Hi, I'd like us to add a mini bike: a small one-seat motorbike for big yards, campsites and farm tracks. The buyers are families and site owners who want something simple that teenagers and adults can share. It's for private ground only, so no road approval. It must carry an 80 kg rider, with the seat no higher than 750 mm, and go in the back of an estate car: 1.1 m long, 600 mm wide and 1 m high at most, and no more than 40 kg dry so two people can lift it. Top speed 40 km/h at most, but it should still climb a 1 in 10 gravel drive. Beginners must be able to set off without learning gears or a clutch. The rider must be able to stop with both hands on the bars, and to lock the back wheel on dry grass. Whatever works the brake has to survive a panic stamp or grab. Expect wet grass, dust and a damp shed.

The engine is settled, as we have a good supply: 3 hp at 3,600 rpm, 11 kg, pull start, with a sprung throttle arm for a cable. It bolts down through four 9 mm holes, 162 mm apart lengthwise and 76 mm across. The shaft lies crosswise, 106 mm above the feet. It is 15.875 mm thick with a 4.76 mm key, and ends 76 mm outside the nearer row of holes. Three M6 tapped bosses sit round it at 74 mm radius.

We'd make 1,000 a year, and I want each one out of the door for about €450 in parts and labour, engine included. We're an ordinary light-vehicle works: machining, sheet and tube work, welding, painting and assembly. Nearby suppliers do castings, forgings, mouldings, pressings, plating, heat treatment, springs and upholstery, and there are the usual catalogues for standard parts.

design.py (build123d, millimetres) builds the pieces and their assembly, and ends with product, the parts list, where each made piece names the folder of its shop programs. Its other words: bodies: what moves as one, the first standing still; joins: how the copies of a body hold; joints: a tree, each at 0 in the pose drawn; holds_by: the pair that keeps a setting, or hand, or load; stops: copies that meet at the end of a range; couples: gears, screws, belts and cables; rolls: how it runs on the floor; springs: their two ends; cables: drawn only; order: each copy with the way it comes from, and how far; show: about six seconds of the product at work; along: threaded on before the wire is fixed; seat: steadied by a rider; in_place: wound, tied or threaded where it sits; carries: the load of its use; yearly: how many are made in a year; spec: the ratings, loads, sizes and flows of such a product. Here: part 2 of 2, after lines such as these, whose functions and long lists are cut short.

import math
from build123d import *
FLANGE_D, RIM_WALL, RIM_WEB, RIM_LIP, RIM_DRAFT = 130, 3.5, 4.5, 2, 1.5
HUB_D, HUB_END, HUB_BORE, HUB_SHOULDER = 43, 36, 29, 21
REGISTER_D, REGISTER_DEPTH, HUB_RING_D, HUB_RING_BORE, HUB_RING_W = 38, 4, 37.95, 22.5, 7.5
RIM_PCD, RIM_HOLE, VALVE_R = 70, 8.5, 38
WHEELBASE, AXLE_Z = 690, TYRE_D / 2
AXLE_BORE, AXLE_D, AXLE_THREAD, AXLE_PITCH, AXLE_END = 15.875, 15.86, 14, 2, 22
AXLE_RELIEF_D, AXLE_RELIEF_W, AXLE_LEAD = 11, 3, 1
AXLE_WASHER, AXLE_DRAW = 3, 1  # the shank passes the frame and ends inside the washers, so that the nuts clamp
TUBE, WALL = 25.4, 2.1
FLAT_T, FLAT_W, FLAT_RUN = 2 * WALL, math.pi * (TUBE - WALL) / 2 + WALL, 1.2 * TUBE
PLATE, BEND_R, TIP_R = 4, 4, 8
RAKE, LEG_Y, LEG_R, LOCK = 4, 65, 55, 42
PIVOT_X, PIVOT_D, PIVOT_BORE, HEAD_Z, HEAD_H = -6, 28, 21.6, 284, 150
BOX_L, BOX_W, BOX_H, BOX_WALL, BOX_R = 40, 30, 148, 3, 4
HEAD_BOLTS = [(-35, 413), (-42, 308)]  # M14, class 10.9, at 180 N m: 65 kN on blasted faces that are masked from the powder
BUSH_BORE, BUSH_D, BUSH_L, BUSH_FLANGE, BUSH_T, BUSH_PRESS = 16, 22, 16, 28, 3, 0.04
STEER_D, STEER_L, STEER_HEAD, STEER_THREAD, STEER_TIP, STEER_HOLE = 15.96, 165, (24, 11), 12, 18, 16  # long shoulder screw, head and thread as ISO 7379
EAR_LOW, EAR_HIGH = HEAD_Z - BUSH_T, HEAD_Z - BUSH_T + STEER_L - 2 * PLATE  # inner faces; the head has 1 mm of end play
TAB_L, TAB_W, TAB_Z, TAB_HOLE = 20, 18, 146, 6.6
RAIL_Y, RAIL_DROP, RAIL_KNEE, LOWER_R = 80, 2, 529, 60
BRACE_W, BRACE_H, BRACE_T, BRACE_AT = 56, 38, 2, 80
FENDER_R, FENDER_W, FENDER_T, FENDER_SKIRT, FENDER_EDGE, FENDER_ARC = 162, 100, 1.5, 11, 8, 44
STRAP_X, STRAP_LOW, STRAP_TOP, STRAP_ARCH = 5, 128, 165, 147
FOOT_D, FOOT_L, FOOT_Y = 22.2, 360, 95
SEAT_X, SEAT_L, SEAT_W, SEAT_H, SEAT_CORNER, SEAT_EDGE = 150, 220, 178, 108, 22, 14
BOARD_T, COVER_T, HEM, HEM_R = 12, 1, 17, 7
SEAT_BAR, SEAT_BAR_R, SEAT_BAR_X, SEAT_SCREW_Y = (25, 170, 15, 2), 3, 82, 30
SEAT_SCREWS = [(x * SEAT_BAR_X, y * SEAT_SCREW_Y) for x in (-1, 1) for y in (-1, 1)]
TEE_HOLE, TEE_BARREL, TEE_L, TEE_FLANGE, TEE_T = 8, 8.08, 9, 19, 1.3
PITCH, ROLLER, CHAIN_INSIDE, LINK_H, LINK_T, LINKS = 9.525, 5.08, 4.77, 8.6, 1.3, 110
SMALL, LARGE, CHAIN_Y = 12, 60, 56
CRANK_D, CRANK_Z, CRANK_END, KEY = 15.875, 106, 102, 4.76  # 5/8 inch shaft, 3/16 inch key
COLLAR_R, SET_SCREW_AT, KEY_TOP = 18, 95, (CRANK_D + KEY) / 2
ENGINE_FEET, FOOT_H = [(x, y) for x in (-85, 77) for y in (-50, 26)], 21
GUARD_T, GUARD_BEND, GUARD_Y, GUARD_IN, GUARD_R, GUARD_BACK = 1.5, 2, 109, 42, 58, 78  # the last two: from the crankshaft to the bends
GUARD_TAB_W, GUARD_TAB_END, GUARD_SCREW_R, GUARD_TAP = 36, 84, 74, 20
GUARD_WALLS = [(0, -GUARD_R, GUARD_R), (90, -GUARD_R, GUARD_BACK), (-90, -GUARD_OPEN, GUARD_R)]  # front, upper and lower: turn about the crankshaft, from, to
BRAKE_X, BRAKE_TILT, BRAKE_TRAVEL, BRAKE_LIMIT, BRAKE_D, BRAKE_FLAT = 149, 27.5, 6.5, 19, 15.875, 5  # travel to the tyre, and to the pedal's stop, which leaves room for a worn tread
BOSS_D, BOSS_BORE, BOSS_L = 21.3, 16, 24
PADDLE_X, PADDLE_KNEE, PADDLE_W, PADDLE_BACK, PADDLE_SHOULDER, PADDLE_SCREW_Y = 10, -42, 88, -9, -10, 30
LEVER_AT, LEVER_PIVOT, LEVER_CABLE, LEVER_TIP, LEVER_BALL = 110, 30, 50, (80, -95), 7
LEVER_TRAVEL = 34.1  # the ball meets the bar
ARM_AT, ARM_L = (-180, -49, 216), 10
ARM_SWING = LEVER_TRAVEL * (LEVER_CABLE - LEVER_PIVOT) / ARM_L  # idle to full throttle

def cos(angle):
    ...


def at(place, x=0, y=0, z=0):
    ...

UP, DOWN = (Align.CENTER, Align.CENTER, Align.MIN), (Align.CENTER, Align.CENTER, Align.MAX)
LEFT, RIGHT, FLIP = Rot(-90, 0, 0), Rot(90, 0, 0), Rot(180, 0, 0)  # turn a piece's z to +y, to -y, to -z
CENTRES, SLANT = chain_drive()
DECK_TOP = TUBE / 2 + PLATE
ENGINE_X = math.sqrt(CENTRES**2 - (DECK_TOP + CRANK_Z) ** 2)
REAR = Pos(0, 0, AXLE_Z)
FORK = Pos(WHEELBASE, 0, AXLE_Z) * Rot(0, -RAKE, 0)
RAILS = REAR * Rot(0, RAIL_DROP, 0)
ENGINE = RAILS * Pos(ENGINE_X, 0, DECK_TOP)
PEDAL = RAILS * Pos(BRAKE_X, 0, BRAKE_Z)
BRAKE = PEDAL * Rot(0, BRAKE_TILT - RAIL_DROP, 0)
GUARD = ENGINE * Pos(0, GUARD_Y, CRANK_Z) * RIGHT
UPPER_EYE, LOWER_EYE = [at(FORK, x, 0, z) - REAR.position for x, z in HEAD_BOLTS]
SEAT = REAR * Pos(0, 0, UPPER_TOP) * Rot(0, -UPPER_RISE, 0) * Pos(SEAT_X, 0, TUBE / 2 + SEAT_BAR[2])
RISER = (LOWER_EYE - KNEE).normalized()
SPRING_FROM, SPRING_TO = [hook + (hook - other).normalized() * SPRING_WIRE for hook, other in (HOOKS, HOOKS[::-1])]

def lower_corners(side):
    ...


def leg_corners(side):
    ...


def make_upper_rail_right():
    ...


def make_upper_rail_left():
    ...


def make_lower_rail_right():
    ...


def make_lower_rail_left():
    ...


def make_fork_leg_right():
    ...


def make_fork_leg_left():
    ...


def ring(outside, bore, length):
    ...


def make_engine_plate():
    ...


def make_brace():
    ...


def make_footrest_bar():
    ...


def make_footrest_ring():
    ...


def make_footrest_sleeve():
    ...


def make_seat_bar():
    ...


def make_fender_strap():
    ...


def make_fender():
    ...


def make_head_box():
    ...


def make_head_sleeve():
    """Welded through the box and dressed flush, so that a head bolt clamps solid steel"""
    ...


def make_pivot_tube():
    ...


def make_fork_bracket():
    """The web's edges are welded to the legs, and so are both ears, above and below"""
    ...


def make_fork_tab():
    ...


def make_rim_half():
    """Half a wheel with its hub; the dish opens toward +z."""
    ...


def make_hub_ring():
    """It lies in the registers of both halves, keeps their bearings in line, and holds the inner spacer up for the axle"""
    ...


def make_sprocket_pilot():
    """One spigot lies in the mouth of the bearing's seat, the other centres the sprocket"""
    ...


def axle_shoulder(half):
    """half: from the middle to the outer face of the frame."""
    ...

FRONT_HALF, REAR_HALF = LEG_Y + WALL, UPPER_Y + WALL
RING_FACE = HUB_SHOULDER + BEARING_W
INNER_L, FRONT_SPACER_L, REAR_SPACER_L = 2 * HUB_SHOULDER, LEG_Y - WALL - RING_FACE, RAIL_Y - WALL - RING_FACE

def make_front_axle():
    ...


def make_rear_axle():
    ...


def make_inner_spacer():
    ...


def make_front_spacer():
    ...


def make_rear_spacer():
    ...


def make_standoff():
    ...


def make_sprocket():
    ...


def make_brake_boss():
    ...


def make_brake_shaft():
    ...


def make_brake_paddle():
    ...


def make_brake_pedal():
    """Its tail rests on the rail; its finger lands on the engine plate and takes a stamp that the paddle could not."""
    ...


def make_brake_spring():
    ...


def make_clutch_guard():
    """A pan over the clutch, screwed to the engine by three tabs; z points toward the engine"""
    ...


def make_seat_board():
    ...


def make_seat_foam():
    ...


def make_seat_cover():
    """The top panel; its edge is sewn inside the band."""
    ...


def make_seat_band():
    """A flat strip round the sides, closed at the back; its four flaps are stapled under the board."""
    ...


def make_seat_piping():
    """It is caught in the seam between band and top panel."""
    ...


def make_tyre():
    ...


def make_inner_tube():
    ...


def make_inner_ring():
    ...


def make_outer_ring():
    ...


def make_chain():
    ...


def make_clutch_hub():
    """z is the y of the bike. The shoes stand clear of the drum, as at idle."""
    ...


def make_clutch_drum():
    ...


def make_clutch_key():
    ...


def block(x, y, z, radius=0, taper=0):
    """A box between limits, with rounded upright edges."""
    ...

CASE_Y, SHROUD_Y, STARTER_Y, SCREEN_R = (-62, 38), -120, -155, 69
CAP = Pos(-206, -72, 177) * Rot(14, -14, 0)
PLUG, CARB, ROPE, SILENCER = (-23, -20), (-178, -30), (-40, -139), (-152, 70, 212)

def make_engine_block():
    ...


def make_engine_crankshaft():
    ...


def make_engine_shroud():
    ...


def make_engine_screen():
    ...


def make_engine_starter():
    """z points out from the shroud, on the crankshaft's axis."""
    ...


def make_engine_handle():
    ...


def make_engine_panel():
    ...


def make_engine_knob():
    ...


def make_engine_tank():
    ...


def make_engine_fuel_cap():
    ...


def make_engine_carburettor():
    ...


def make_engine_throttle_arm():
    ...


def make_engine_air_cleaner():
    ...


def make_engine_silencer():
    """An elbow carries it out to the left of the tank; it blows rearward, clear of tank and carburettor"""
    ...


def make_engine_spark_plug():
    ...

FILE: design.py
# Bought: the throttle lever. The bar runs along y, the blade reaches toward -y.

def make_lever_perch():
    with BuildPart() as perch:
        with Locations(LEFT):
            Cylinder(TUBE / 2 + 3.5, 14)
        with BuildSketch():
            Polygon((10, -7), (LEVER_PIVOT + 3, -7), (LEVER_PIVOT + 8, 2), (LEVER_CABLE + 7, 2), (LEVER_CABLE + 7, 18), (LEVER_CABLE - 9, 18), (10, 7), align=None)
        extrude(amount=7, both=True)
        with Locations(Pos(LEVER_CABLE, 18, 0) * LEFT):
            Cylinder(6.5, 7, align=UP)  # cable adjuster
            Cylinder(4, 18, align=UP)
        add(block((4, 18), (-7, 7), (-24, -8), 2))  # clamp lugs and screw
        with Locations(Location((11, 0, -19), (0, 90, 0))):
            Cylinder(3.5, 20)
        add(block((18, 60), (-8, 2), (-3.6, 3.6)), mode=Mode.SUBTRACT)
        with Locations((LEVER_PIVOT, -3, 0)):
            Cylinder(2.5, 17)  # pivot screw
        with Locations(LEFT):
            Hole(TUBE / 2)
    return perch.part


def make_lever_blade():
    with BuildPart() as blade:
        with BuildSketch():
            with BuildLine():
                FilletPolyline((LEVER_CABLE - 3, -8), (57, -28), (63, -60), LEVER_TIP, radius=30)
            trace(line_width=8)
            Polygon((LEVER_PIVOT, 1.5), (LEVER_PIVOT, -7.5), (52, -24), (LEVER_CABLE + 6, -10), (LEVER_CABLE + 6, 2), (LEVER_PIVOT + 8, 2), align=None)
            with Locations((LEVER_PIVOT, -3)):
                Circle(4.6)
                Circle(2.55, mode=Mode.SUBTRACT)
        extrude(amount=3.5, both=True)
        with Locations(LEVER_TIP):
            Sphere(LEVER_BALL)
    return blade.part


# Bought: small parts

def hex_bolt(d, length, flats, head):
    with BuildPart() as bolt:
        with BuildSketch():
            RegularPolygon(flats / 2, 6, major_radius=False)
        extrude(amount=head)
        Cylinder(d / 2, length, align=DOWN)
    return bolt.part


def lock_nut(d, flats, body, height):
    with BuildPart() as nut:
        with BuildSketch():
            RegularPolygon(flats / 2, 6, major_radius=False)
        extrude(amount=body)
        with Locations((0, 0, body)):
            Cone(0.47 * flats, 0.4 * flats, height - body, align=UP)
        Hole(d / 2)
    return nut.part


def make_rim_screw():
    with BuildPart() as screw:
        Cylinder(6.5, 5, align=UP)
        Cylinder(4, 20, align=DOWN)
        with Locations((0, 0, 5)):
            Box(14, 2, 4, mode=Mode.SUBTRACT)
    return screw.part


def make_button_screw():
    with BuildPart() as screw:
        Cylinder(5.25, 3.3, align=UP)
        fillet(screw.edges().group_by(Axis.Z)[-1], 2.8)
        Cylinder(3, 16, align=DOWN)
    return screw.part


def make_set_screw():
    with BuildPart() as screw:
        Cylinder(3, 8, align=DOWN)
    return screw.part


def make_steering_bolt():
    with BuildPart() as bolt:
        Cylinder(STEER_HEAD[0] / 2, STEER_HEAD[1], align=UP)
        Cylinder(STEER_D / 2, STEER_L, align=DOWN)
        Cylinder(STEER_THREAD / 2, STEER_L + STEER_TIP, align=DOWN)
        with BuildSketch(Plane.XY.offset(STEER_HEAD[1])):
            RegularPolygon(4, 6, major_radius=False)
        extrude(amount=-5.6, mode=Mode.SUBTRACT)
    return bolt.part


def make_bush():
    with BuildPart() as bush:
        Cylinder(BUSH_FLANGE / 2, BUSH_T, align=UP)
        Cylinder((BUSH_D + BUSH_PRESS) / 2, BUSH_L - BUSH_T, align=DOWN)
        Hole(BUSH_BORE / 2)
    return bush.part


def make_seat_screw():
    with BuildPart() as screw:
        Cylinder(5, 6, align=UP)
        Cylinder(3, 12, align=DOWN)
        with BuildSketch(Plane.XY.offset(6)):
            RegularPolygon(2.5, 6, major_radius=False)
        extrude(amount=-3.3, mode=Mode.SUBTRACT)
    return screw.part


def make_tee_nut():
    with BuildPart() as nut:
        Cylinder(TEE_FLANGE / 2, TEE_T, align=UP)
        Cylinder(TEE_BARREL / 2, TEE_L, align=DOWN)
        Hole(3)
    return nut.part


def tube_plug(section, wall, head, edge):
    """A plug for a tube of this outer section; its ribs are drawn as they lie folded in the bore"""
    rib, stem = offset(section, 0.04 - wall), offset(section, -wall - 0.8)
    with BuildPart() as plug:
        extrude(section, head)
        fillet(plug.edges().group_by(Axis.Z)[-1], edge)
        extrude(stem, -11)
        for z in (-3, -6, -9):
            extrude(Pos(0, 0, z) * rib, 1)
    return plug.part


def make_end_plug():
    return tube_plug(Circle(FOOT_D / 2), WALL, 5, 4.5)


def make_bar_plug():
    """The bar's end is dark."""
    return tube_plug(Circle(TUBE / 2), WALL, 2, 1)


def make_seat_plug():
    return tube_plug(RectangleRounded(SEAT_BAR[0], SEAT_BAR[2], SEAT_BAR_R), SEAT_BAR[3], 3, 1.2)


def make_staple():
    with BuildPart() as staple:
        Box(12.8, 0.95, 0.65, align=UP)
        with Locations((-6.075, 0), (6.075, 0)):
            Box(0.65, 0.95, 7.35, align=DOWN)
    return staple.part


# Places

def footrest_place():
    """The bar lies in the bend of the lower rails."""
    bend = FilletPolyline(lower_corners(1), radius=LOWER_R).edges().filter_by(GeomType.CIRCLE).sort_by(Axis.Z)[0]
    point, way = bend @ 0.38, bend % 0.38
    normal = Vector(-way.Z, 0, way.X).normalized() * math.copysign(1, way.X)
    return REAR * Pos(Vector(point.X, 0, point.Z) + normal * (TUBE + FOOT_D) / 2)


FOOTREST, SIDES = footrest_place(), (RIGHT, LEFT)
CHAIN = REAR * Rot(0, RAIL_DROP - math.degrees(math.atan2(DECK_TOP + CRANK_Z, ENGINE_X)), 0) * LEFT
REAR_WHEEL = CHAIN * Rot(0, 0, 90 - SLANT - 60)  # a gap of each sprocket lies under a pin
FRONT_WHEEL = Pos(WHEELBASE, 0, AXLE_Z) * LEFT * Rot(0, 0, -36)
CRANK = CHAIN * Pos(CENTRES, 0, 0) * Rot(0, 0, 90 - SLANT + CENTRES * cos(SLANT) / PITCH * 360 / SMALL)
WHEELS, RIM_BOLTS = (REAR_WHEEL, FRONT_WHEEL), list(PolarLocations(RIM_PCD / 2, 4, 45))
HALVES = [wheel * half for wheel in WHEELS for half in (FLIP, Pos())]
GUARD_SCREWS = [Pos(0, 0, CRANK_Z) * Rot(0, -turn, 0) * Pos(GUARD_SCREW_R, GUARD_IN, 0) * LEFT for turn, *_ in GUARD_WALLS]
AXLE_ENDS = [place * side * Pos(0, 0, half) for place, half in ((REAR, REAR_HALF), (FORK, FRONT_HALF)) for side in SIDES]
CROSS_BOLTS = [FORK * Pos(x, 0, z) for x, z in HEAD_BOLTS]
PIVOT, HEAD_HALF = FORK * Pos(PIVOT_X, 0, 0), BOX_W / 2 + FLAT_T
BAR = (leg_corners(-1)[2] - leg_corners(-1)[3]).normalized()
LEVER = FORK * Plane(leg_corners(-1)[3] + BAR * LEVER_AT, (BAR.Y, -BAR.X, 0), Vector(BAR.Y, -BAR.X, 0).cross(BAR)).location * Rot(0, 12, 0)
ARM = ENGINE * Pos(*ARM_AT) * Rot(0, ARM_SWING / 2, 0)
SEAT_BARS = [SEAT * Pos(x * SEAT_BAR_X, 0, -SEAT_BAR[2] / 2) for x in (-1, 1)]
STAPLES = [Pos(x, y * (SEAT_W / 2 - 9)) for x in (-54, -18, 18, 54) for y in (-1, 1)] + [Pos(x * (SEAT_L / 2 - 7), y) * Rot(0, 0, 90) for x in (-1, 1) for y in (-50, 0, 50)]

if __name__ == "__main__":
    rim, tyre, inner_tube, inner_ring, outer_ring = make_rim_half(), make_tyre(), make_inner_tube(), make_inner_ring(), make_outer_ring()
    nut8, nut14 = lock_nut(8, 13, 6.8, 9.5), lock_nut(14, 21, 12.8, 17)
    washer8, washer14 = ring(16, 8.4, 1.6), ring(28, 15, 2.5)
    staple, button_screw = make_staple(), make_button_screw()
    assembly = Compound(children=[
        REAR * make_lower_rail_right(),  # Lower rail right-1
        REAR * make_lower_rail_left(),  # Lower rail left-1
        RAILS * Pos(0, 0, TUBE / 2) * make_engine_plate(),  # Engine plate-1
        FOOTREST * LEFT * Pos(0, 0, -FOOT_L / 2) * make_footrest_bar(),  # Footrest bar-1
        REAR * Plane(LOWER_EYE - RISER * BRACE_AT, (0, 1, 0), (-RISER.Z, 0, RISER.X)).location * Pos(0, 0, TUBE / 2) * make_brace(),  # Brace-1
        *[BRAKE * side * Pos(0, 0, RAIL_Y - BOSS_L / 2) * make_brake_boss() for side in SIDES],  # Brake boss
        REAR * make_upper_rail_right(),  # Upper rail right-1
        REAR * make_upper_rail_left(),  # Upper rail left-1
        *[bar * make_seat_bar() for bar in SEAT_BARS],  # Seat bar
        REAR * Plane.YZ.offset(STRAP_X).location * make_fender_strap(),  # Fender strap-1
        REAR * Pos(STRAP_X, 0, 0) * Rot(0, -FENDER_ARC / 2, 0) * make_fender(),  # Fender-1
        FORK * Pos(0, 0, HEAD_Z) * make_head_box(),  # Head box-1
        *[bolt * LEFT * Pos(0, 0, -BOX_W / 2) * make_head_sleeve() for bolt in CROSS_BOLTS],  # Head sleeve
        PIVOT * Pos(0, 0, HEAD_Z) * make_pivot_tube(),  # Pivot tube-1
        *[PIVOT * place * make_bush() for place in (Pos(0, 0, HEAD_Z) * FLIP, Pos(0, 0, HEAD_Z + HEAD_H))],  # Steering bush
        *[bolt * side * Pos(0, 0, HEAD_HALF) * washer14 for side in SIDES for bolt in CROSS_BOLTS],  # Head washer
        *[bolt * RIGHT * Pos(0, 0, HEAD_HALF + 2.5) * hex_bolt(14, 60, 21, 8.8) for bolt in CROSS_BOLTS],  # Head bolt
        *[bolt * LEFT * Pos(0, 0, HEAD_HALF + 2.5) * lock_nut(14, 21, 11.3, 14.1) for bolt in CROSS_BOLTS],  # Head nut
        FORK * make_fork_leg_right(),  # Fork leg right-1
        FORK * make_fork_leg_left(),  # Fork leg left-1
        FORK * make_fork_bracket(),  # Fork bracket-1
        *[FORK * Pos(0, 0, TAB_Z) * Rot(0, 45, turn) * Pos(0, TUBE / 2 - LEG_Y, -PLATE / 2) * make_fork_tab() for turn in (0, 180)],  # Fork tab
        PIVOT * Pos(0, 0, EAR_HIGH + PLATE) * make_steering_bolt(),  # Steering bolt-1
        PIVOT * Pos(0, 0, EAR_LOW - PLATE) * FLIP * ring(24, 13, 2.5),  # Steering washer-1
        PIVOT * Pos(0, 0, EAR_LOW - PLATE - 2.5) * FLIP * lock_nut(STEER_THREAD, 19, 9, 12),  # Steering nut-1
        *[half * rim for half in HALVES],  # Rim half
        *[wheel * Pos(0, 0, -HUB_RING_W / 2) * make_hub_ring() for wheel in WHEELS],  # Hub ring
        *[wheel * tyre for wheel in WHEELS],  # Tyre
        *[wheel * inner_tube for wheel in (REAR_WHEEL * FLIP, FRONT_WHEEL)],  # Inner tube

        *[half * Pos(0, 0, INNER_L / 2) * outer_ring for half in HALVES],  # Bearing outer ring
        *[half * Pos(0, 0, INNER_L / 2) * inner_ring for half in HALVES],  # Bearing inner ring
        *[wheel * Pos(0, 0, -INNER_L / 2) * make_inner_spacer() for wheel in WHEELS],  # Inner spacer
        *[REAR * side * Pos(0, 0, RING_FACE) * make_rear_spacer() for side in SIDES],  # Rear spacer
        *[FORK * side * Pos(0, 0, RING_FACE) * make_front_spacer() for side in SIDES],  # Front spacer
        REAR * LEFT * make_rear_axle(),  # Rear axle-1
        FORK * LEFT * make_front_axle(),  # Front axle-1
        *[end * ring(28, 16, AXLE_WASHER) for end in AXLE_ENDS],  # Axle washer
        *[end * Pos(0, 0, AXLE_WASHER) * nut14 for end in AXLE_ENDS],  # Axle nut
        *[FRONT_WHEEL * bolt * FLIP * Pos(0, 0, RIM_WEB) * make_rim_screw() for bolt in RIM_BOLTS],  # Rim screw
        *[REAR_WHEEL * bolt * Pos(0, 0, CHAIN_Y + PLATE / 2) * hex_bolt(8, 75, 13, 5.3) for bolt in RIM_BOLTS],  # Sprocket bolt
        *[wheel * bolt * Pos(0, 0, RIM_WEB) * nut8 for wheel in (REAR_WHEEL * FLIP, FRONT_WHEEL) for bolt in RIM_BOLTS],  # Rim nut
        *[REAR_WHEEL * bolt * Pos(0, 0, RIM_WEB) * make_standoff() for bolt in RIM_BOLTS],  # Standoff
        REAR_WHEEL * Pos(0, 0, HUB_END) * make_sprocket_pilot(),  # Sprocket pilot-1
        REAR_WHEEL * Pos(0, 0, CHAIN_Y - PLATE / 2) * make_sprocket(),  # Sprocket-1
        CHAIN * Pos(0, 0, CHAIN_Y) * make_chain(),  # Chain-1
        CRANK * make_clutch_hub(),  # Clutch hub-1
        CRANK * make_clutch_drum(),  # Clutch drum-1
        CRANK * Pos(CRANK_D / 2, 0, CRANK_END) * make_clutch_key(),  # Clutch key-1

        CRANK * Pos(KEY_TOP + 8, 0, SET_SCREW_AT) * Rot(0, 90, 0) * make_set_screw(),  # Clutch screw-1
        GUARD * make_clutch_guard(),  # Clutch guard-1
        *[ENGINE * screw * Pos(0, 0, GUARD_T) * button_screw for screw in GUARD_SCREWS],  # Guard screw
        ENGINE * make_engine_block(),  # Engine block-1
        CRANK * make_engine_crankshaft(),  # Engine crankshaft-1
        ENGINE * make_engine_shroud(),  # Engine shroud-1
        ENGINE * Pos(0, SHROUD_Y + 5, CRANK_Z) * RIGHT * make_engine_screen(),  # Engine screen-1
        ENGINE * Pos(0, SHROUD_Y, CRANK_Z) * RIGHT * make_engine_starter(),  # Engine starter-1
        ENGINE * Pos(*ROPE, CRANK_Z + 59) * make_engine_handle(),  # Engine handle-1
        ENGINE * make_engine_panel(),  # Engine panel-1
        *[ENGINE * Pos(-141, -115, z) * RIGHT * make_engine_knob() for z in (201, 232)],  # Engine knob
        ENGINE * make_engine_tank(),  # Engine tank-1
        ENGINE * CAP * make_engine_fuel_cap(),  # Engine fuel cap-1
        ENGINE * make_engine_carburettor(),  # Engine carburettor-1
        ARM * make_engine_throttle_arm(),  # Engine throttle arm-1
        ENGINE * make_engine_air_cleaner(),  # Engine air cleaner-1
        ENGINE * Pos(*SILENCER) * Rot(0, 90, 0) * make_engine_silencer(),  # Engine silencer-1
        ENGINE * Pos(*PLUG, 266) * make_engine_spark_plug(),  # Engine spark plug-1
        *[ENGINE * Pos(x, y, FOOT_H) * hex_bolt(8, 40, 13, 5.3) for x, y in ENGINE_FEET],  # Engine bolt
        *[ENGINE * Pos(x, y, -PLATE) * FLIP * washer8 for x, y in ENGINE_FEET],  # Engine washer
        *[ENGINE * Pos(x, y, -PLATE - 1.6) * FLIP * nut8 for x, y in ENGINE_FEET],  # Engine nut
        BRAKE * make_brake_shaft(),  # Brake shaft-1
        PEDAL * make_brake_pedal(),  # Brake pedal-1
        BRAKE * make_brake_paddle(),  # Brake paddle-1
        *[BRAKE * Pos(0, y * PADDLE_SCREW_Y, BRAKE_FLAT + PLATE) * button_screw for y in (-1, 1)],  # Paddle screw
        Plane(SPRING_FROM, (0, 1, 0), SPRING_TO - SPRING_FROM).location * Rot(0, 0, -90) * make_brake_spring(),  # Brake spring-1
        *[FOOTREST * side * Pos(0, 0, FOOT_Y) * make_footrest_ring() for side in SIDES],  # Footrest ring
        *[FOOTREST * side * Pos(0, 0, FOOT_L / 2) * make_footrest_sleeve() for side in SIDES],  # Footrest sleeve
        *[FOOTREST * side * Pos(0, 0, FOOT_L / 2) * make_end_plug() for side in SIDES],  # End plug
        SEAT * make_seat_board(),  # Seat board-1
        SEAT * make_seat_foam(),  # Seat foam-1
        SEAT * make_seat_cover(),  # Seat cover-1
        SEAT * make_seat_band(),  # Seat band-1
        SEAT * make_seat_piping(),  # Seat piping-1
        *[SEAT * place * FLIP * staple for place in STAPLES],  # Staple
        *[SEAT * Pos(x, y, BOARD_T) * make_tee_nut() for x, y in SEAT_SCREWS],  # Tee nut
        *[SEAT * Pos(x, y, -SEAT_BAR[3]) * FLIP * make_seat_screw() for x, y in SEAT_SCREWS],  # Seat screw
        *[bar * side * Pos(0, 0, SEAT_BAR[1] / 2) * make_seat_plug() for side in SIDES for bar in SEAT_BARS],  # Seat plug
        LEVER * make_lever_perch(),  # Lever perch-1
        LEVER * make_lever_blade(),  # Lever blade-1
        *[FORK * Plane(end, z_dir=end - corner).location * make_bar_plug() for corner, end in (leg_corners(side)[2:] for side in (-1, 1))],  # Bar plug
    ])


def copies(name, *numbers):
    return [f"{name}-{n}" for n in numbers or (1,)]


def made(name, material, finish, **more):
    return {name: {"folder": name.lower().replace(" ", "_"), "material": material, "finish": finish, **more}}


def put(names, way, travel):
    return {"put": names, "from": way, "travel": travel}


def along(place, x=0, y=0, z=0):
    return at(place, x, y, z) - place.position


def thread(male, d, pitch, start, end):
    return {"male": male, "d": d, "pitch": pitch, "from": start, "to": end}


def axle_threads(half):
    return [thread(True, AXLE_THREAD, AXLE_PITCH, [0, 0, s * (axle_shoulder(half) + AXLE_RELIEF_W)], [0, 0, s * (axle_shoulder(half) + AXLE_END)]) for s in (-1, 1)]


def bought_nut(name, d, pitch, length, grams, finish="zinc steel"):
    return {"bought": name, "material": "steel", "finish": finish, "grams": grams, "threads": [thread(False, d, pitch, [0, 0, 0], [0, 0, length])]}


ORANGE, STEEL, S355, ZINC = "#e83c12 paint", "mild steel S235", "structural steel S355", "zinc steel"
PAINTED = ["Lower rail right", "Lower rail left", "Upper rail right", "Upper rail left", "Fork leg right", "Fork leg left", "Footrest bar",
           "Brace", "Brake boss", "Fender strap", "Head box", "Pivot tube", "Fork tab"]
MOTOR = "side-valve petrol engine 127 cc, 3 hp at 3600 rpm, recoil start, shaft 15.875 mm"
MOTOR_PARTS = {"block": ("cast aluminium", ORANGE, 7200), "crankshaft": ("ductile iron", "steel", 220), "shroud": ("steel", ORANGE, 2000), "screen": ("steel", "dark grey paint", 40),
               "starter": ("steel", ORANGE, 450), "handle": ("plastic", "black plastic", 25), "panel": ("steel", ORANGE, 90), "knob": ("plastic", "black plastic", 3),
               "tank": ("steel", ORANGE, 480), "fuel cap": ("acetal", "black plastic", 20), "carburettor": ("zinc alloy", "#2e2622 paint", 330),
               "throttle arm": ("steel", "blackened steel", 6), "air cleaner": ("steel", ORANGE, 230), "silencer": ("steel", "blackened steel", 180),
               "spark plug": ("ceramic and steel", "white paint", 40)}
GUARD_THREADS = [thread(False, 6, 1, screw.position, at(screw, z=2 - GUARD_TAP)) for screw in GUARD_SCREWS]
ENGINE_COPIES = [f"Engine {part}-1" for part in MOTOR_PARTS] + ["Engine knob-2"]
CLUTCH, BEARING, TYRE = "centrifugal clutch, bore 15.875, 12 teeth No. 35, engages at 2200 rpm", "sealed ball bearing 99502H C3, 15.875 x 34.925 x 11", "pneumatic tyre 4.10/3.50-4 with inner tube, 265 x 88, 135 kg"
NUT_M8 = bought_nut("nylon-insert lock nut ISO 7040 M8, class 8", 8, 1.25, 6.8, 6)
HAND_LEVER = "cable lever with band clamp for a 25.4 bar"
LOWER_RAILS, UPPER_RAILS, LEGS = [[f"{name} {side}-1" for side in ("right", "left")] for name in ("Lower rail", "Upper rail", "Fork leg")]
FOUR, TO_RIGHT, TO_LEFT, ABOVE, BELOW = (1, 2, 3, 4), [0, -1, 0], [0, 1, 0], [0, 0, 1], [0, 0, -1]
STEER_UP, DECK_UP, SEAT_UP = along(FORK, z=1), along(RAILS, z=1), along(SEAT, z=1)
WIRE_END = at(ARM, 0, -1, ARM_L)
SHEATH = [["fork", at(LEVER, LEVER_CABLE, 36), along(LEVER, y=1)], ["fork", [682, 0, 832], [-0.7, 0.2, -0.7]], ["frame", [470, 10, 653], [-0.83, 0, -0.56]],
          ["frame", [275, 0, 545], [-0.9, 0, -0.4]], ["frame", [140, -15, 486], [-0.88, -0.15, -0.45]], ["frame", [78, -38, 415], [0, -0.15, -1]],
          ["frame", at(ENGINE, -212, ARM_AT[1] - 1, ARM_AT[2] + ARM_L * cos(ARM_SWING / 2)), along(ENGINE, x=1)]]


def wheel_steps(n):
    """Wheel 1 is the rear one. Each half gets its bearing; then they meet inside the tyre."""
    halves = [{"group": f"half {k}", "steps": [{"put": copies("Rim half", k)}, put(copies("Bearing outer ring", k) + copies("Bearing inner ring", k), way, 30)]}
              for k, way in ((2 * n - 1, TO_RIGHT), (2 * n, TO_LEFT))]
    return [*halves, {"put": copies("Tyre", n) + copies("Inner tube", n)}, put([f"@half {2 * n - 1}"], TO_RIGHT, 80),
            put(copies("Hub ring", n), TO_LEFT, 80), put(copies("Inner spacer", n), TO_LEFT, 80), put([f"@half {2 * n}"], TO_LEFT, 80)]


def wheel_copies(n):
    return copies("Tyre", n) + copies("Inner tube", n) + copies("Hub ring", n) + copies("Rim half", 2 * n - 1, 2 * n) + copies("Bearing outer ring", 2 * n - 1, 2 * n) + copies("Rim nut", *range(4 * n - 3, 4 * n + 1))


def axle_steps(name, n):
    return [put(copies(f"{name} axle"), TO_RIGHT, 240), *[put(copies(part, k), way, 40) for k, way in ((2 * n - 1, TO_RIGHT), (2 * n, TO_LEFT)) for part in ("Axle washer", "Axle nut")]]


product = {
    "name": "Minibike",
    "yearly": 1000,
    "pieces": {
        **{name: made(name, STEEL, ORANGE)[name] for name in PAINTED},
        **{name: made(name, S355, ORANGE)[name] for name in ("Engine plate", "Head sleeve")},
        **{name: made(name, S355, ORANGE)[name] for name in ("Fork bracket", "Brake pedal", "Brake paddle")},  # folded: the cold-forming grade S355MC to EN 10149-2
        **made("Brake shaft", S355, ORANGE, threads=[thread(False, 6, 1, [0, y * PADDLE_SCREW_Y, BRAKE_FLAT], [0, y * PADDLE_SCREW_Y, -7]) for y in (-1, 1)]),
        **{name: made(name, "steel DC01", ORANGE)[name] for name in ("Fender", "Clutch guard")},
        **made("Seat bar", STEEL, "black paint"),
        **made("Rim half", "aluminium A380", "aluminium"),
        **{name: made(name, "aluminium 6061-T6", "aluminium")[name] for name in ("Hub ring", "Sprocket pilot")},
        **made("Front axle", "steel C45", ZINC, threads=axle_threads(FRONT_HALF)),
        **made("Rear axle", "steel C45", ZINC, threads=axle_threads(REAR_HALF)),
        **{name: made(name, STEEL, ZINC)[name] for name in ("Inner spacer", "Front spacer", "Rear spacer", "Standoff")},
        **made("Sprocket", "steel C45", ZINC),
        **made("Brake spring", "spring steel", "blackened steel"),
        **made("Footrest ring", "rubber EPDM", "black rubber"),
        **made("Footrest sleeve", "rubber EPDM", "#d2302c rubber"),
        **made("Seat board", "plywood", "plywood"),
        **made("Seat foam", "foam", "yellow foam"),
        **{name: made(name, "fabric", "#1c1e22 plastic")[name] for name in ("Seat cover", "Seat band")},  # vinyl-coated cloth
        "Seat piping": {"bought": "vinyl piping cord 4 mm", "material": "fabric", "finish": "#1c1e22 plastic", "grams": 12},
        **{f"Engine {part}": {"bought": MOTOR, "material": material, "finish": finish, "grams": grams, "threads": GUARD_THREADS * (part == "block")}
           for part, (material, finish, grams) in MOTOR_PARTS.items()},
        "Clutch hub": {"bought": CLUTCH, "material": "steel", "finish": "steel", "grams": 550, "threads": [thread(False, 6, 1, [KEY_TOP, 0, SET_SCREW_AT], [COLLAR_R, 0, SET_SCREW_AT])]},
        "Clutch drum": {"bought": CLUTCH, "material": "steel", "finish": ZINC, "grams": 380},
        "Clutch key": {"bought": "square key 3/16 inch x 45", "material": "steel C45", "finish": "steel", "grams": 8},
        "Clutch screw": {"bought": "ISO4026 M6x8"},  # set in thread-locking compound
        "Chain": {"bought": f"roller chain No. 35, {LINKS} pitches, with connecting link", "material": "steel", "finish": "blackened steel", "grams": 350},
        "Tyre": {"bought": TYRE, "material": "rubber", "finish": "black rubber", "grams": 850},
        "Inner tube": {"bought": TYRE, "material": "butyl rubber", "finish": "black rubber", "grams": 190},
        "Bearing outer ring": {"bought": BEARING, "material": "bearing steel", "finish": "steel", "grams": 30},
        "Bearing inner ring": {"bought": BEARING, "material": "bearing steel", "finish": "steel", "grams": 13},
        "Lever perch": {"bought": HAND_LEVER, "material": "aluminium", "finish": "black paint", "grams": 60},
        "Lever blade": {"bought": HAND_LEVER, "material": "aluminium", "finish": "dark grey paint", "grams": 30},
        "Steering bush": {"bought": "flanged sintered bush 16 x 22 x 16, flange 28 x 3", "material": "sintered bronze SINT-A50, oil-soaked", "finish": "bronze", "grams": 24},
        "Steering bolt": {"bought": "socket shoulder screw, ground shoulder 16 x 165, M12", "material": "steel 12.9", "finish": "blackened steel", "grams": 300,
                          "threads": [thread(True, STEER_THREAD, 1.75, [0, 0, -STEER_L], [0, 0, -STEER_L - STEER_TIP])]},
        "Steering washer": {"bought": "ISO7089 M12"},
        "Steering nut": bought_nut("all-metal lock nut DIN 980 M12", STEER_THREAD, 1.75, 12, 17),
        "Head bolt": {"bought": "hexagon bolt ISO 4014 M14 x 60, class 10.9", "material": "steel 10.9", "finish": "blackened steel", "grams": 92, "threads": [thread(True, 14, 2, [0, 0, -26], [0, 0, -60])]},
        "Head washer": {"bought": "hardened washer ISO 7089 M14, 300 HV", "material": "steel", "finish": "blackened steel", "grams": 9},
        "Head nut": bought_nut("all-metal lock nut ISO 7042 M14, class 10", 14, 2, 14.1, 25, "blackened steel"),
        "Axle washer": {"bought": "washer DIN 1440, 16 x 28 x 3", "material": "steel", "finish": ZINC, "grams": 10},
        "Axle nut": bought_nut("nylon-insert lock nut ISO 7040 M14, class 8", 14, 2, 12.8, 27),
        "Rim screw": {"bought": "slotted cheese head screw ISO 1207 M8 x 20", "material": "steel", "finish": ZINC, "grams": 12, "threads": [thread(True, 8, 1.25, [0, 0, 0], [0, 0, -20])]},
        "Sprocket bolt": {"bought": "ISO4017 M8x75"},
        "Rim nut": NUT_M8,
        "Engine bolt": {"bought": "ISO4017 M8x40"},
        "Engine washer": {"bought": "ISO7089 M8"},
        "Engine nut": NUT_M8,
        "Guard screw": {"bought": "ISO7380 M6x16"},  # set in thread-locking compound
        "Paddle screw": {"bought": "ISO7380 M6x16", "finish": "blackened steel"},  # set in thread-locking compound
        "Seat screw": {"bought": "ISO4762 M6x12"},  # set in thread-locking compound
        "Tee nut": {"bought": "knock-in tee nut M6 with knurled barrel, flange 19", "material": "mild steel", "finish": ZINC, "grams": 4, "threads": [thread(False, 6, 1, [0, 0, -TEE_L], [0, 0, TEE_T])]},
        "Seat plug": {"bought": "ribbed tube end plug for tube 25 x 15 x 1-2", "material": "polyethylene", "finish": "black plastic", "grams": 2},
        "Staple": {"bought": "staple 80/8, crown 12.8 x leg 8, upholstery", "material": ZINC, "finish": ZINC, "grams": 0.13},
        "Bar plug": {"bought": "tube end plug for tube dia. 25.4", "material": "polyethylene", "finish": "black plastic", "grams": 2},
        "End plug": {"bought": "domed tube end plug for tube dia. 22.2", "material": "polyethylene", "finish": "black plastic", "grams": 2},
    },
    "bodies": {
        "frame": LOWER_RAILS,
        "fork": LEGS + copies("Fork bracket") + copies("Fork tab", 1, 2) + copies("Steering bolt") + copies("Steering washer") + copies("Steering nut") + copies("Front axle") + copies("Front spacer", 1, 2)
        + copies("Inner spacer", 2) + copies("Bearing inner ring", 3, 4) + copies("Axle washer", 3, 4) + copies("Axle nut", 3, 4) + copies("Lever perch") + copies("Bar plug", 1, 2),
        "rear wheel": wheel_copies(1) + copies("Sprocket") + copies("Sprocket pilot") + copies("Standoff", *FOUR) + copies("Sprocket bolt", *FOUR),
        "front wheel": wheel_copies(2) + copies("Rim screw", *FOUR),
        "drum": copies("Clutch drum"),
        "crankshaft": copies("Engine crankshaft") + copies("Clutch hub") + copies("Clutch key") + copies("Clutch screw"),
        "brake": copies("Brake shaft") + copies("Brake pedal") + copies("Brake paddle") + copies("Paddle screw", 1, 2),
        "lever": copies("Lever blade"),
        "throttle arm": copies("Engine throttle arm"),
    },
    "joins": [
        # MIG welds
        *[[rail, part, "weld"] for rail in LOWER_RAILS for part in ("Engine plate-1", "Footrest bar-1", "Brace-1")],
        *[[rail, boss, "weld"] for rail, boss in zip(LOWER_RAILS, copies("Brake boss", 1, 2))],
        *[[rail, part, "weld"] for rail in UPPER_RAILS for part in ("Seat bar-1", "Seat bar-2", "Fender strap-1")],
        *[[leg, part, "weld"] for leg, tab in zip(LEGS, copies("Fork tab", 1, 2)) for part in ("Fork bracket-1", tab)],
        *[[sleeve, "Head box-1", "weld"] for sleeve in copies("Head sleeve", 1, 2)],
        ["Fender-1", "Fender strap-1", "weld"], ["Head box-1", "Pivot tube-1", "weld"], ["Brake pedal-1", "Brake shaft-1", "weld"],
        *[[bush, "Pivot tube-1", "press"] for bush in copies("Steering bush", 1, 2)],
        *[[f"Bearing outer ring-{k}", f"Rim half-{k}", "press"] for k in FOUR],
        *[[f"Tyre-{(k + 1) // 2}", f"Rim half-{k}", "press"] for k in FOUR],  # the air in the tube presses the beads on
        *[[f"{part}-{k}", "Footrest bar-1", "press"] for part in ("Footrest ring", "Footrest sleeve", "End plug") for k in (1, 2)],
        *[[plug, leg, "press"] for plug, leg in zip(copies("Bar plug", 1, 2), LEGS)],
        *[[f"Seat plug-{k}", f"Seat bar-{2 - k % 2}", "press"] for k in FOUR],
        *[[nut, "Seat board-1", "press"] for nut in copies("Tee nut", *FOUR)],
        ["Seat foam-1", "Seat board-1", "glue"], ["Seat band-1", "Seat cover-1", "sew"], ["Seat piping-1", "Seat cover-1", "sew"], ["Lever perch-1", LEGS[0], "clamp"],
    ],

    "joints": [
        {"name": "steer", "type": "hinge", "on": "frame", "moves": "fork", "at": at(PIVOT, z=HEAD_Z + HEAD_H / 2), "axis": STEER_UP, "range": [-LOCK, LOCK], "holds_by": "hand"},
        {"name": "front wheel", "type": "hinge", "on": "fork", "moves": "front wheel", "at": FORK.position, "axis": TO_LEFT},
        {"name": "rear wheel", "type": "hinge", "on": "frame", "moves": "rear wheel", "at": REAR.position, "axis": TO_LEFT},
        {"name": "engine", "type": "hinge", "on": "frame", "moves": "drum", "at": CRANK.position, "axis": TO_LEFT},  # from 2200 rpm the shoes grip, and crankshaft and drum turn as one
        {"name": "clutch", "type": "hinge", "on": "drum", "moves": "crankshaft", "at": CRANK.position, "axis": TO_LEFT, "holds_by": ["Clutch hub-1", "Clutch drum-1"]},  # below that the engine idles inside the drum
        {"name": "brake", "type": "hinge", "on": "frame", "moves": "brake", "at": BRAKE.position, "axis": TO_LEFT, "range": [0, BRAKE_TRAVEL]},  # under the heel the tyre gives, at most to BRAKE_LIMIT
        {"name": "throttle", "type": "hinge", "on": "fork", "moves": "lever", "at": at(LEVER, LEVER_PIVOT, -3), "axis": along(LEVER, z=-1), "range": [0, LEVER_TRAVEL], "holds_by": "hand"},
        {"name": "carburettor", "type": "hinge", "on": "frame", "moves": "throttle arm", "at": ARM.position, "axis": TO_RIGHT, "range": [0, ARM_SWING]},  # the engine's own spring returns arm and lever
    ],
    "stops": [
        {"joint": "steer", "at": LOCK, "between": ["Fork bracket-1", LOWER_RAILS[1]]},
        {"joint": "steer", "at": -LOCK, "between": ["Fork bracket-1", LOWER_RAILS[0]]},
        {"joint": "brake", "at": 0, "between": ["Brake pedal-1", LOWER_RAILS[1]]},
        {"joint": "brake", "at": BRAKE_TRAVEL, "between": ["Brake paddle-1", "Tyre-1"]},
        {"joint": "throttle", "at": 0, "between": ["Lever blade-1", "Lever perch-1"]},
        {"joint": "throttle", "at": LEVER_TRAVEL, "between": ["Lever blade-1", LEGS[0]]},
    ],
    "couples": [
        {"follows": "rear wheel", "drive": "engine", "between": ["Sprocket-1", "Clutch drum-1"], "belt": "Chain-1"},
        {"follows": "carburettor", "drive": "throttle", "ratio": ARM_SWING / LEVER_TRAVEL, "cable": True},
    ],
    "rolls": {"along": [1, 0, 0], "wheels": [["front wheel", "Tyre-2"], ["rear wheel", "Tyre-1"]], "driven_by": "rear wheel"},
    "springs": [{"copy": "Brake spring-1", "from": ["brake", SPRING_FROM], "to": ["frame", SPRING_TO]}],
    "cables": [
        {"d": 5, "finish": "black plastic", "through": SHEATH},
        {"d": 1.5, "finish": "steel", "through": [["lever", at(LEVER, LEVER_CABLE, -2), along(LEVER, y=1)], *SHEATH, ["throttle arm", WIRE_END, along(ENGINE, x=1)]]},
        {"d": 5, "finish": ORANGE, "through": [["frame", at(ENGINE, *PLUG, 291), [0.5, -0.8, -0.2]], ["frame", at(ENGINE, -8, -72, 268), [0.2, -0.3, -0.9]]]},  # plug lead
        {"d": 3, "finish": "black plastic", "through": [  # stop wire
            ["frame", at(ENGINE, CARB[0] - 17, CARB[1], 190), [-0.6, 0.8, -0.1]], ["frame", at(ENGINE, -214, 41, 152), [0, 0, -1]], ["frame", at(ENGINE, -192, 34, 120), [0.9, -0.1, -0.3]],
            ["frame", at(ENGINE, -150, 30, 105), [0.9, -0.1, -0.42]], ["frame", at(ENGINE, -70, 15, 68), [0.9, -0.1, -0.42]]]},
    ],
    "order": [
        {"put": copies("Engine plate")}, put(LOWER_RAILS, BELOW, 500), put(copies("Footrest bar") + copies("Brake boss", 1, 2), [-0.3, 0, 1], 60), put(copies("Brace"), [-1, 0, 0], 40),
        {"group": "head", "steps": [{"put": copies("Head box")}, put(copies("Head sleeve", 1, 2), TO_LEFT, 40), put(copies("Pivot tube"), [1, 0, 0], 40),
                                    put(copies("Steering bush", 1), -STEER_UP, 30), put(copies("Steering bush", 2), STEER_UP, 30)]},
        {"group": "upper frame", "steps": [{"put": UPPER_RAILS}, put(copies("Seat bar", 1, 2), ABOVE, 40), put(copies("Fender strap"), [1, 0, 0], 40), put(copies("Fender"), [-1, 0, 0], 60)]},
        put(["@head"], [1, 0, 0], 100), put(["@upper frame"], ABOVE, 500),
        put(copies("Head washer", 1, 2), TO_RIGHT, 30), put(copies("Head bolt", 1, 2), TO_RIGHT, 80), put(copies("Head washer", 3, 4), TO_LEFT, 30), put(copies("Head nut", 1, 2), TO_LEFT, 30),
        {"group": "pedal", "steps": [{"put": copies("Brake shaft")}, put(copies("Brake pedal"), TO_LEFT, 60)]}, put(["@pedal"], TO_LEFT, 220),

        put(copies("Brake paddle"), along(BRAKE, z=1), 130), put(copies("Paddle screw", 1, 2), along(BRAKE, z=1), 30), put(copies("Brake spring"), BELOW, 60),  # stretched and hooked in
        {"group": "rear wheel", "steps": [*wheel_steps(1), put(copies("Standoff", *FOUR) + copies("Sprocket pilot"), TO_LEFT, 60), put(copies("Sprocket"), TO_LEFT, 30),
                                          put(copies("Sprocket bolt", *FOUR), TO_LEFT, 90), put(copies("Rim nut", *FOUR), TO_RIGHT, 50),
                                          put(copies("Rear spacer", 1), TO_RIGHT, 60), put(copies("Rear spacer", 2), TO_LEFT, 60)]},
        put(["@rear wheel"], [-1, 0, -0.5], 400), *axle_steps("Rear", 1),
        {"group": "fork", "steps": [{"put": copies("Fork bracket")}, put(LEGS, [-1, 0, 0], 120), put(copies("Fork tab", 1, 2), [1, 0, 0], 40)]}, put(["@fork"], along(FORK, x=1), 150),
        put(copies("Steering bolt"), STEER_UP, 200), put(copies("Steering washer"), -STEER_UP, 40), put(copies("Steering nut"), -STEER_UP, 40),
        {"group": "front wheel", "steps": [*wheel_steps(2), put(copies("Rim screw", *FOUR), TO_RIGHT, 50), put(copies("Rim nut", 5, 6, 7, 8), TO_LEFT, 50),
                                           put(copies("Front spacer", 1), TO_RIGHT, 60), put(copies("Front spacer", 2), TO_LEFT, 60)]},
        put(["@front wheel"], [1, 0, 0], 300), *axle_steps("Front", 2),
        put(ENGINE_COPIES, TO_RIGHT, 260), put(copies("Clutch key"), TO_LEFT, 60), put(copies("Clutch hub") + copies("Clutch drum"), TO_LEFT, 80), put(copies("Clutch screw"), along(CRANK, x=1), 20),
        {"put": copies("Chain"), "in_place": "opened"},
        *[{"put": copies("Engine bolt", *pair), "path": [DECK_UP * 42, [x, 0, 0], [0, -260, 0]]} for pair, x in (((1, 2), -45), ((3, 4), 40))],
        put(copies("Engine washer", *FOUR), -DECK_UP, 30), put(copies("Engine nut", *FOUR), -DECK_UP, 30),
        put(copies("Clutch guard"), TO_LEFT, 90), put(copies("Guard screw", 1, 2, 3), TO_LEFT, 90),
        {"group": "seat", "steps": [{"put": copies("Seat board")}, put(copies("Tee nut", *FOUR), SEAT_UP, 20), put(copies("Seat foam"), SEAT_UP, 40),
                                    {"group": "cover", "steps": [{"put": copies("Seat cover")}, put(copies("Seat band"), -SEAT_UP, 30), put(copies("Seat piping"), SEAT_UP, 30)]}, put(["@cover"], SEAT_UP, 130),  # pulled over and hemmed under
                                    put(copies("Staple", *range(1, len(STAPLES) + 1)), -SEAT_UP, 20)]},
        put(["@seat"], SEAT_UP, 40), {"put": copies("Seat screw", *FOUR), "path": [SEAT_UP * -60, [0, -200, 0]]}, put(copies("Seat plug", 1, 2), TO_RIGHT, 30), put(copies("Seat plug", 3, 4), TO_LEFT, 30),
        *[put(copies(part, k), way, 100) for k, way in ((1, TO_RIGHT), (2, TO_LEFT)) for part in ("Footrest ring", "Footrest sleeve", "End plug")],
        put(copies("Lever perch") + copies("Lever blade"), along(LEVER, y=-1), 130),
        *[put(copies("Bar plug", k), along(FORK, *(leg_corners(side)[3] - leg_corners(side)[2]).normalized()), 30) for k, side in ((1, -1), (2, 1))],
    ],
    "show": [
        {"move": {"clutch": 360}, "seconds": 0.7, "steady": True},
        {"move": {"throttle": LEVER_TRAVEL}, "seconds": 0.6},
        {"move": {"engine": 1800}, "seconds": 2.2, "steady": True},
        {"move": {"throttle": 0, "brake": BRAKE_TRAVEL}, "seconds": 0.7},
        {"move": {"steer": 30}, "seconds": 0.8},
        {"move": {"steer": -30, "brake": 0}, "seconds": 1},
        {"move": {"steer": 0}, "seconds": 0.6},
    ],
    "seat": "Seat cover-1",  # it has no stand: parked, it leans on a wall
    "carries": [{"on": ["Seat cover-1"], "newtons": 900}],
    "spec": {"size": [955, 530, 902], "grams": 32900,
             "loads": [{"joint": "brake", "newtons": 350}, {"joint": "rear wheel", "newton_metres": 30}, {"on": "Footrest bar-1", "newtons": 900, "way": BELOW}]},
}
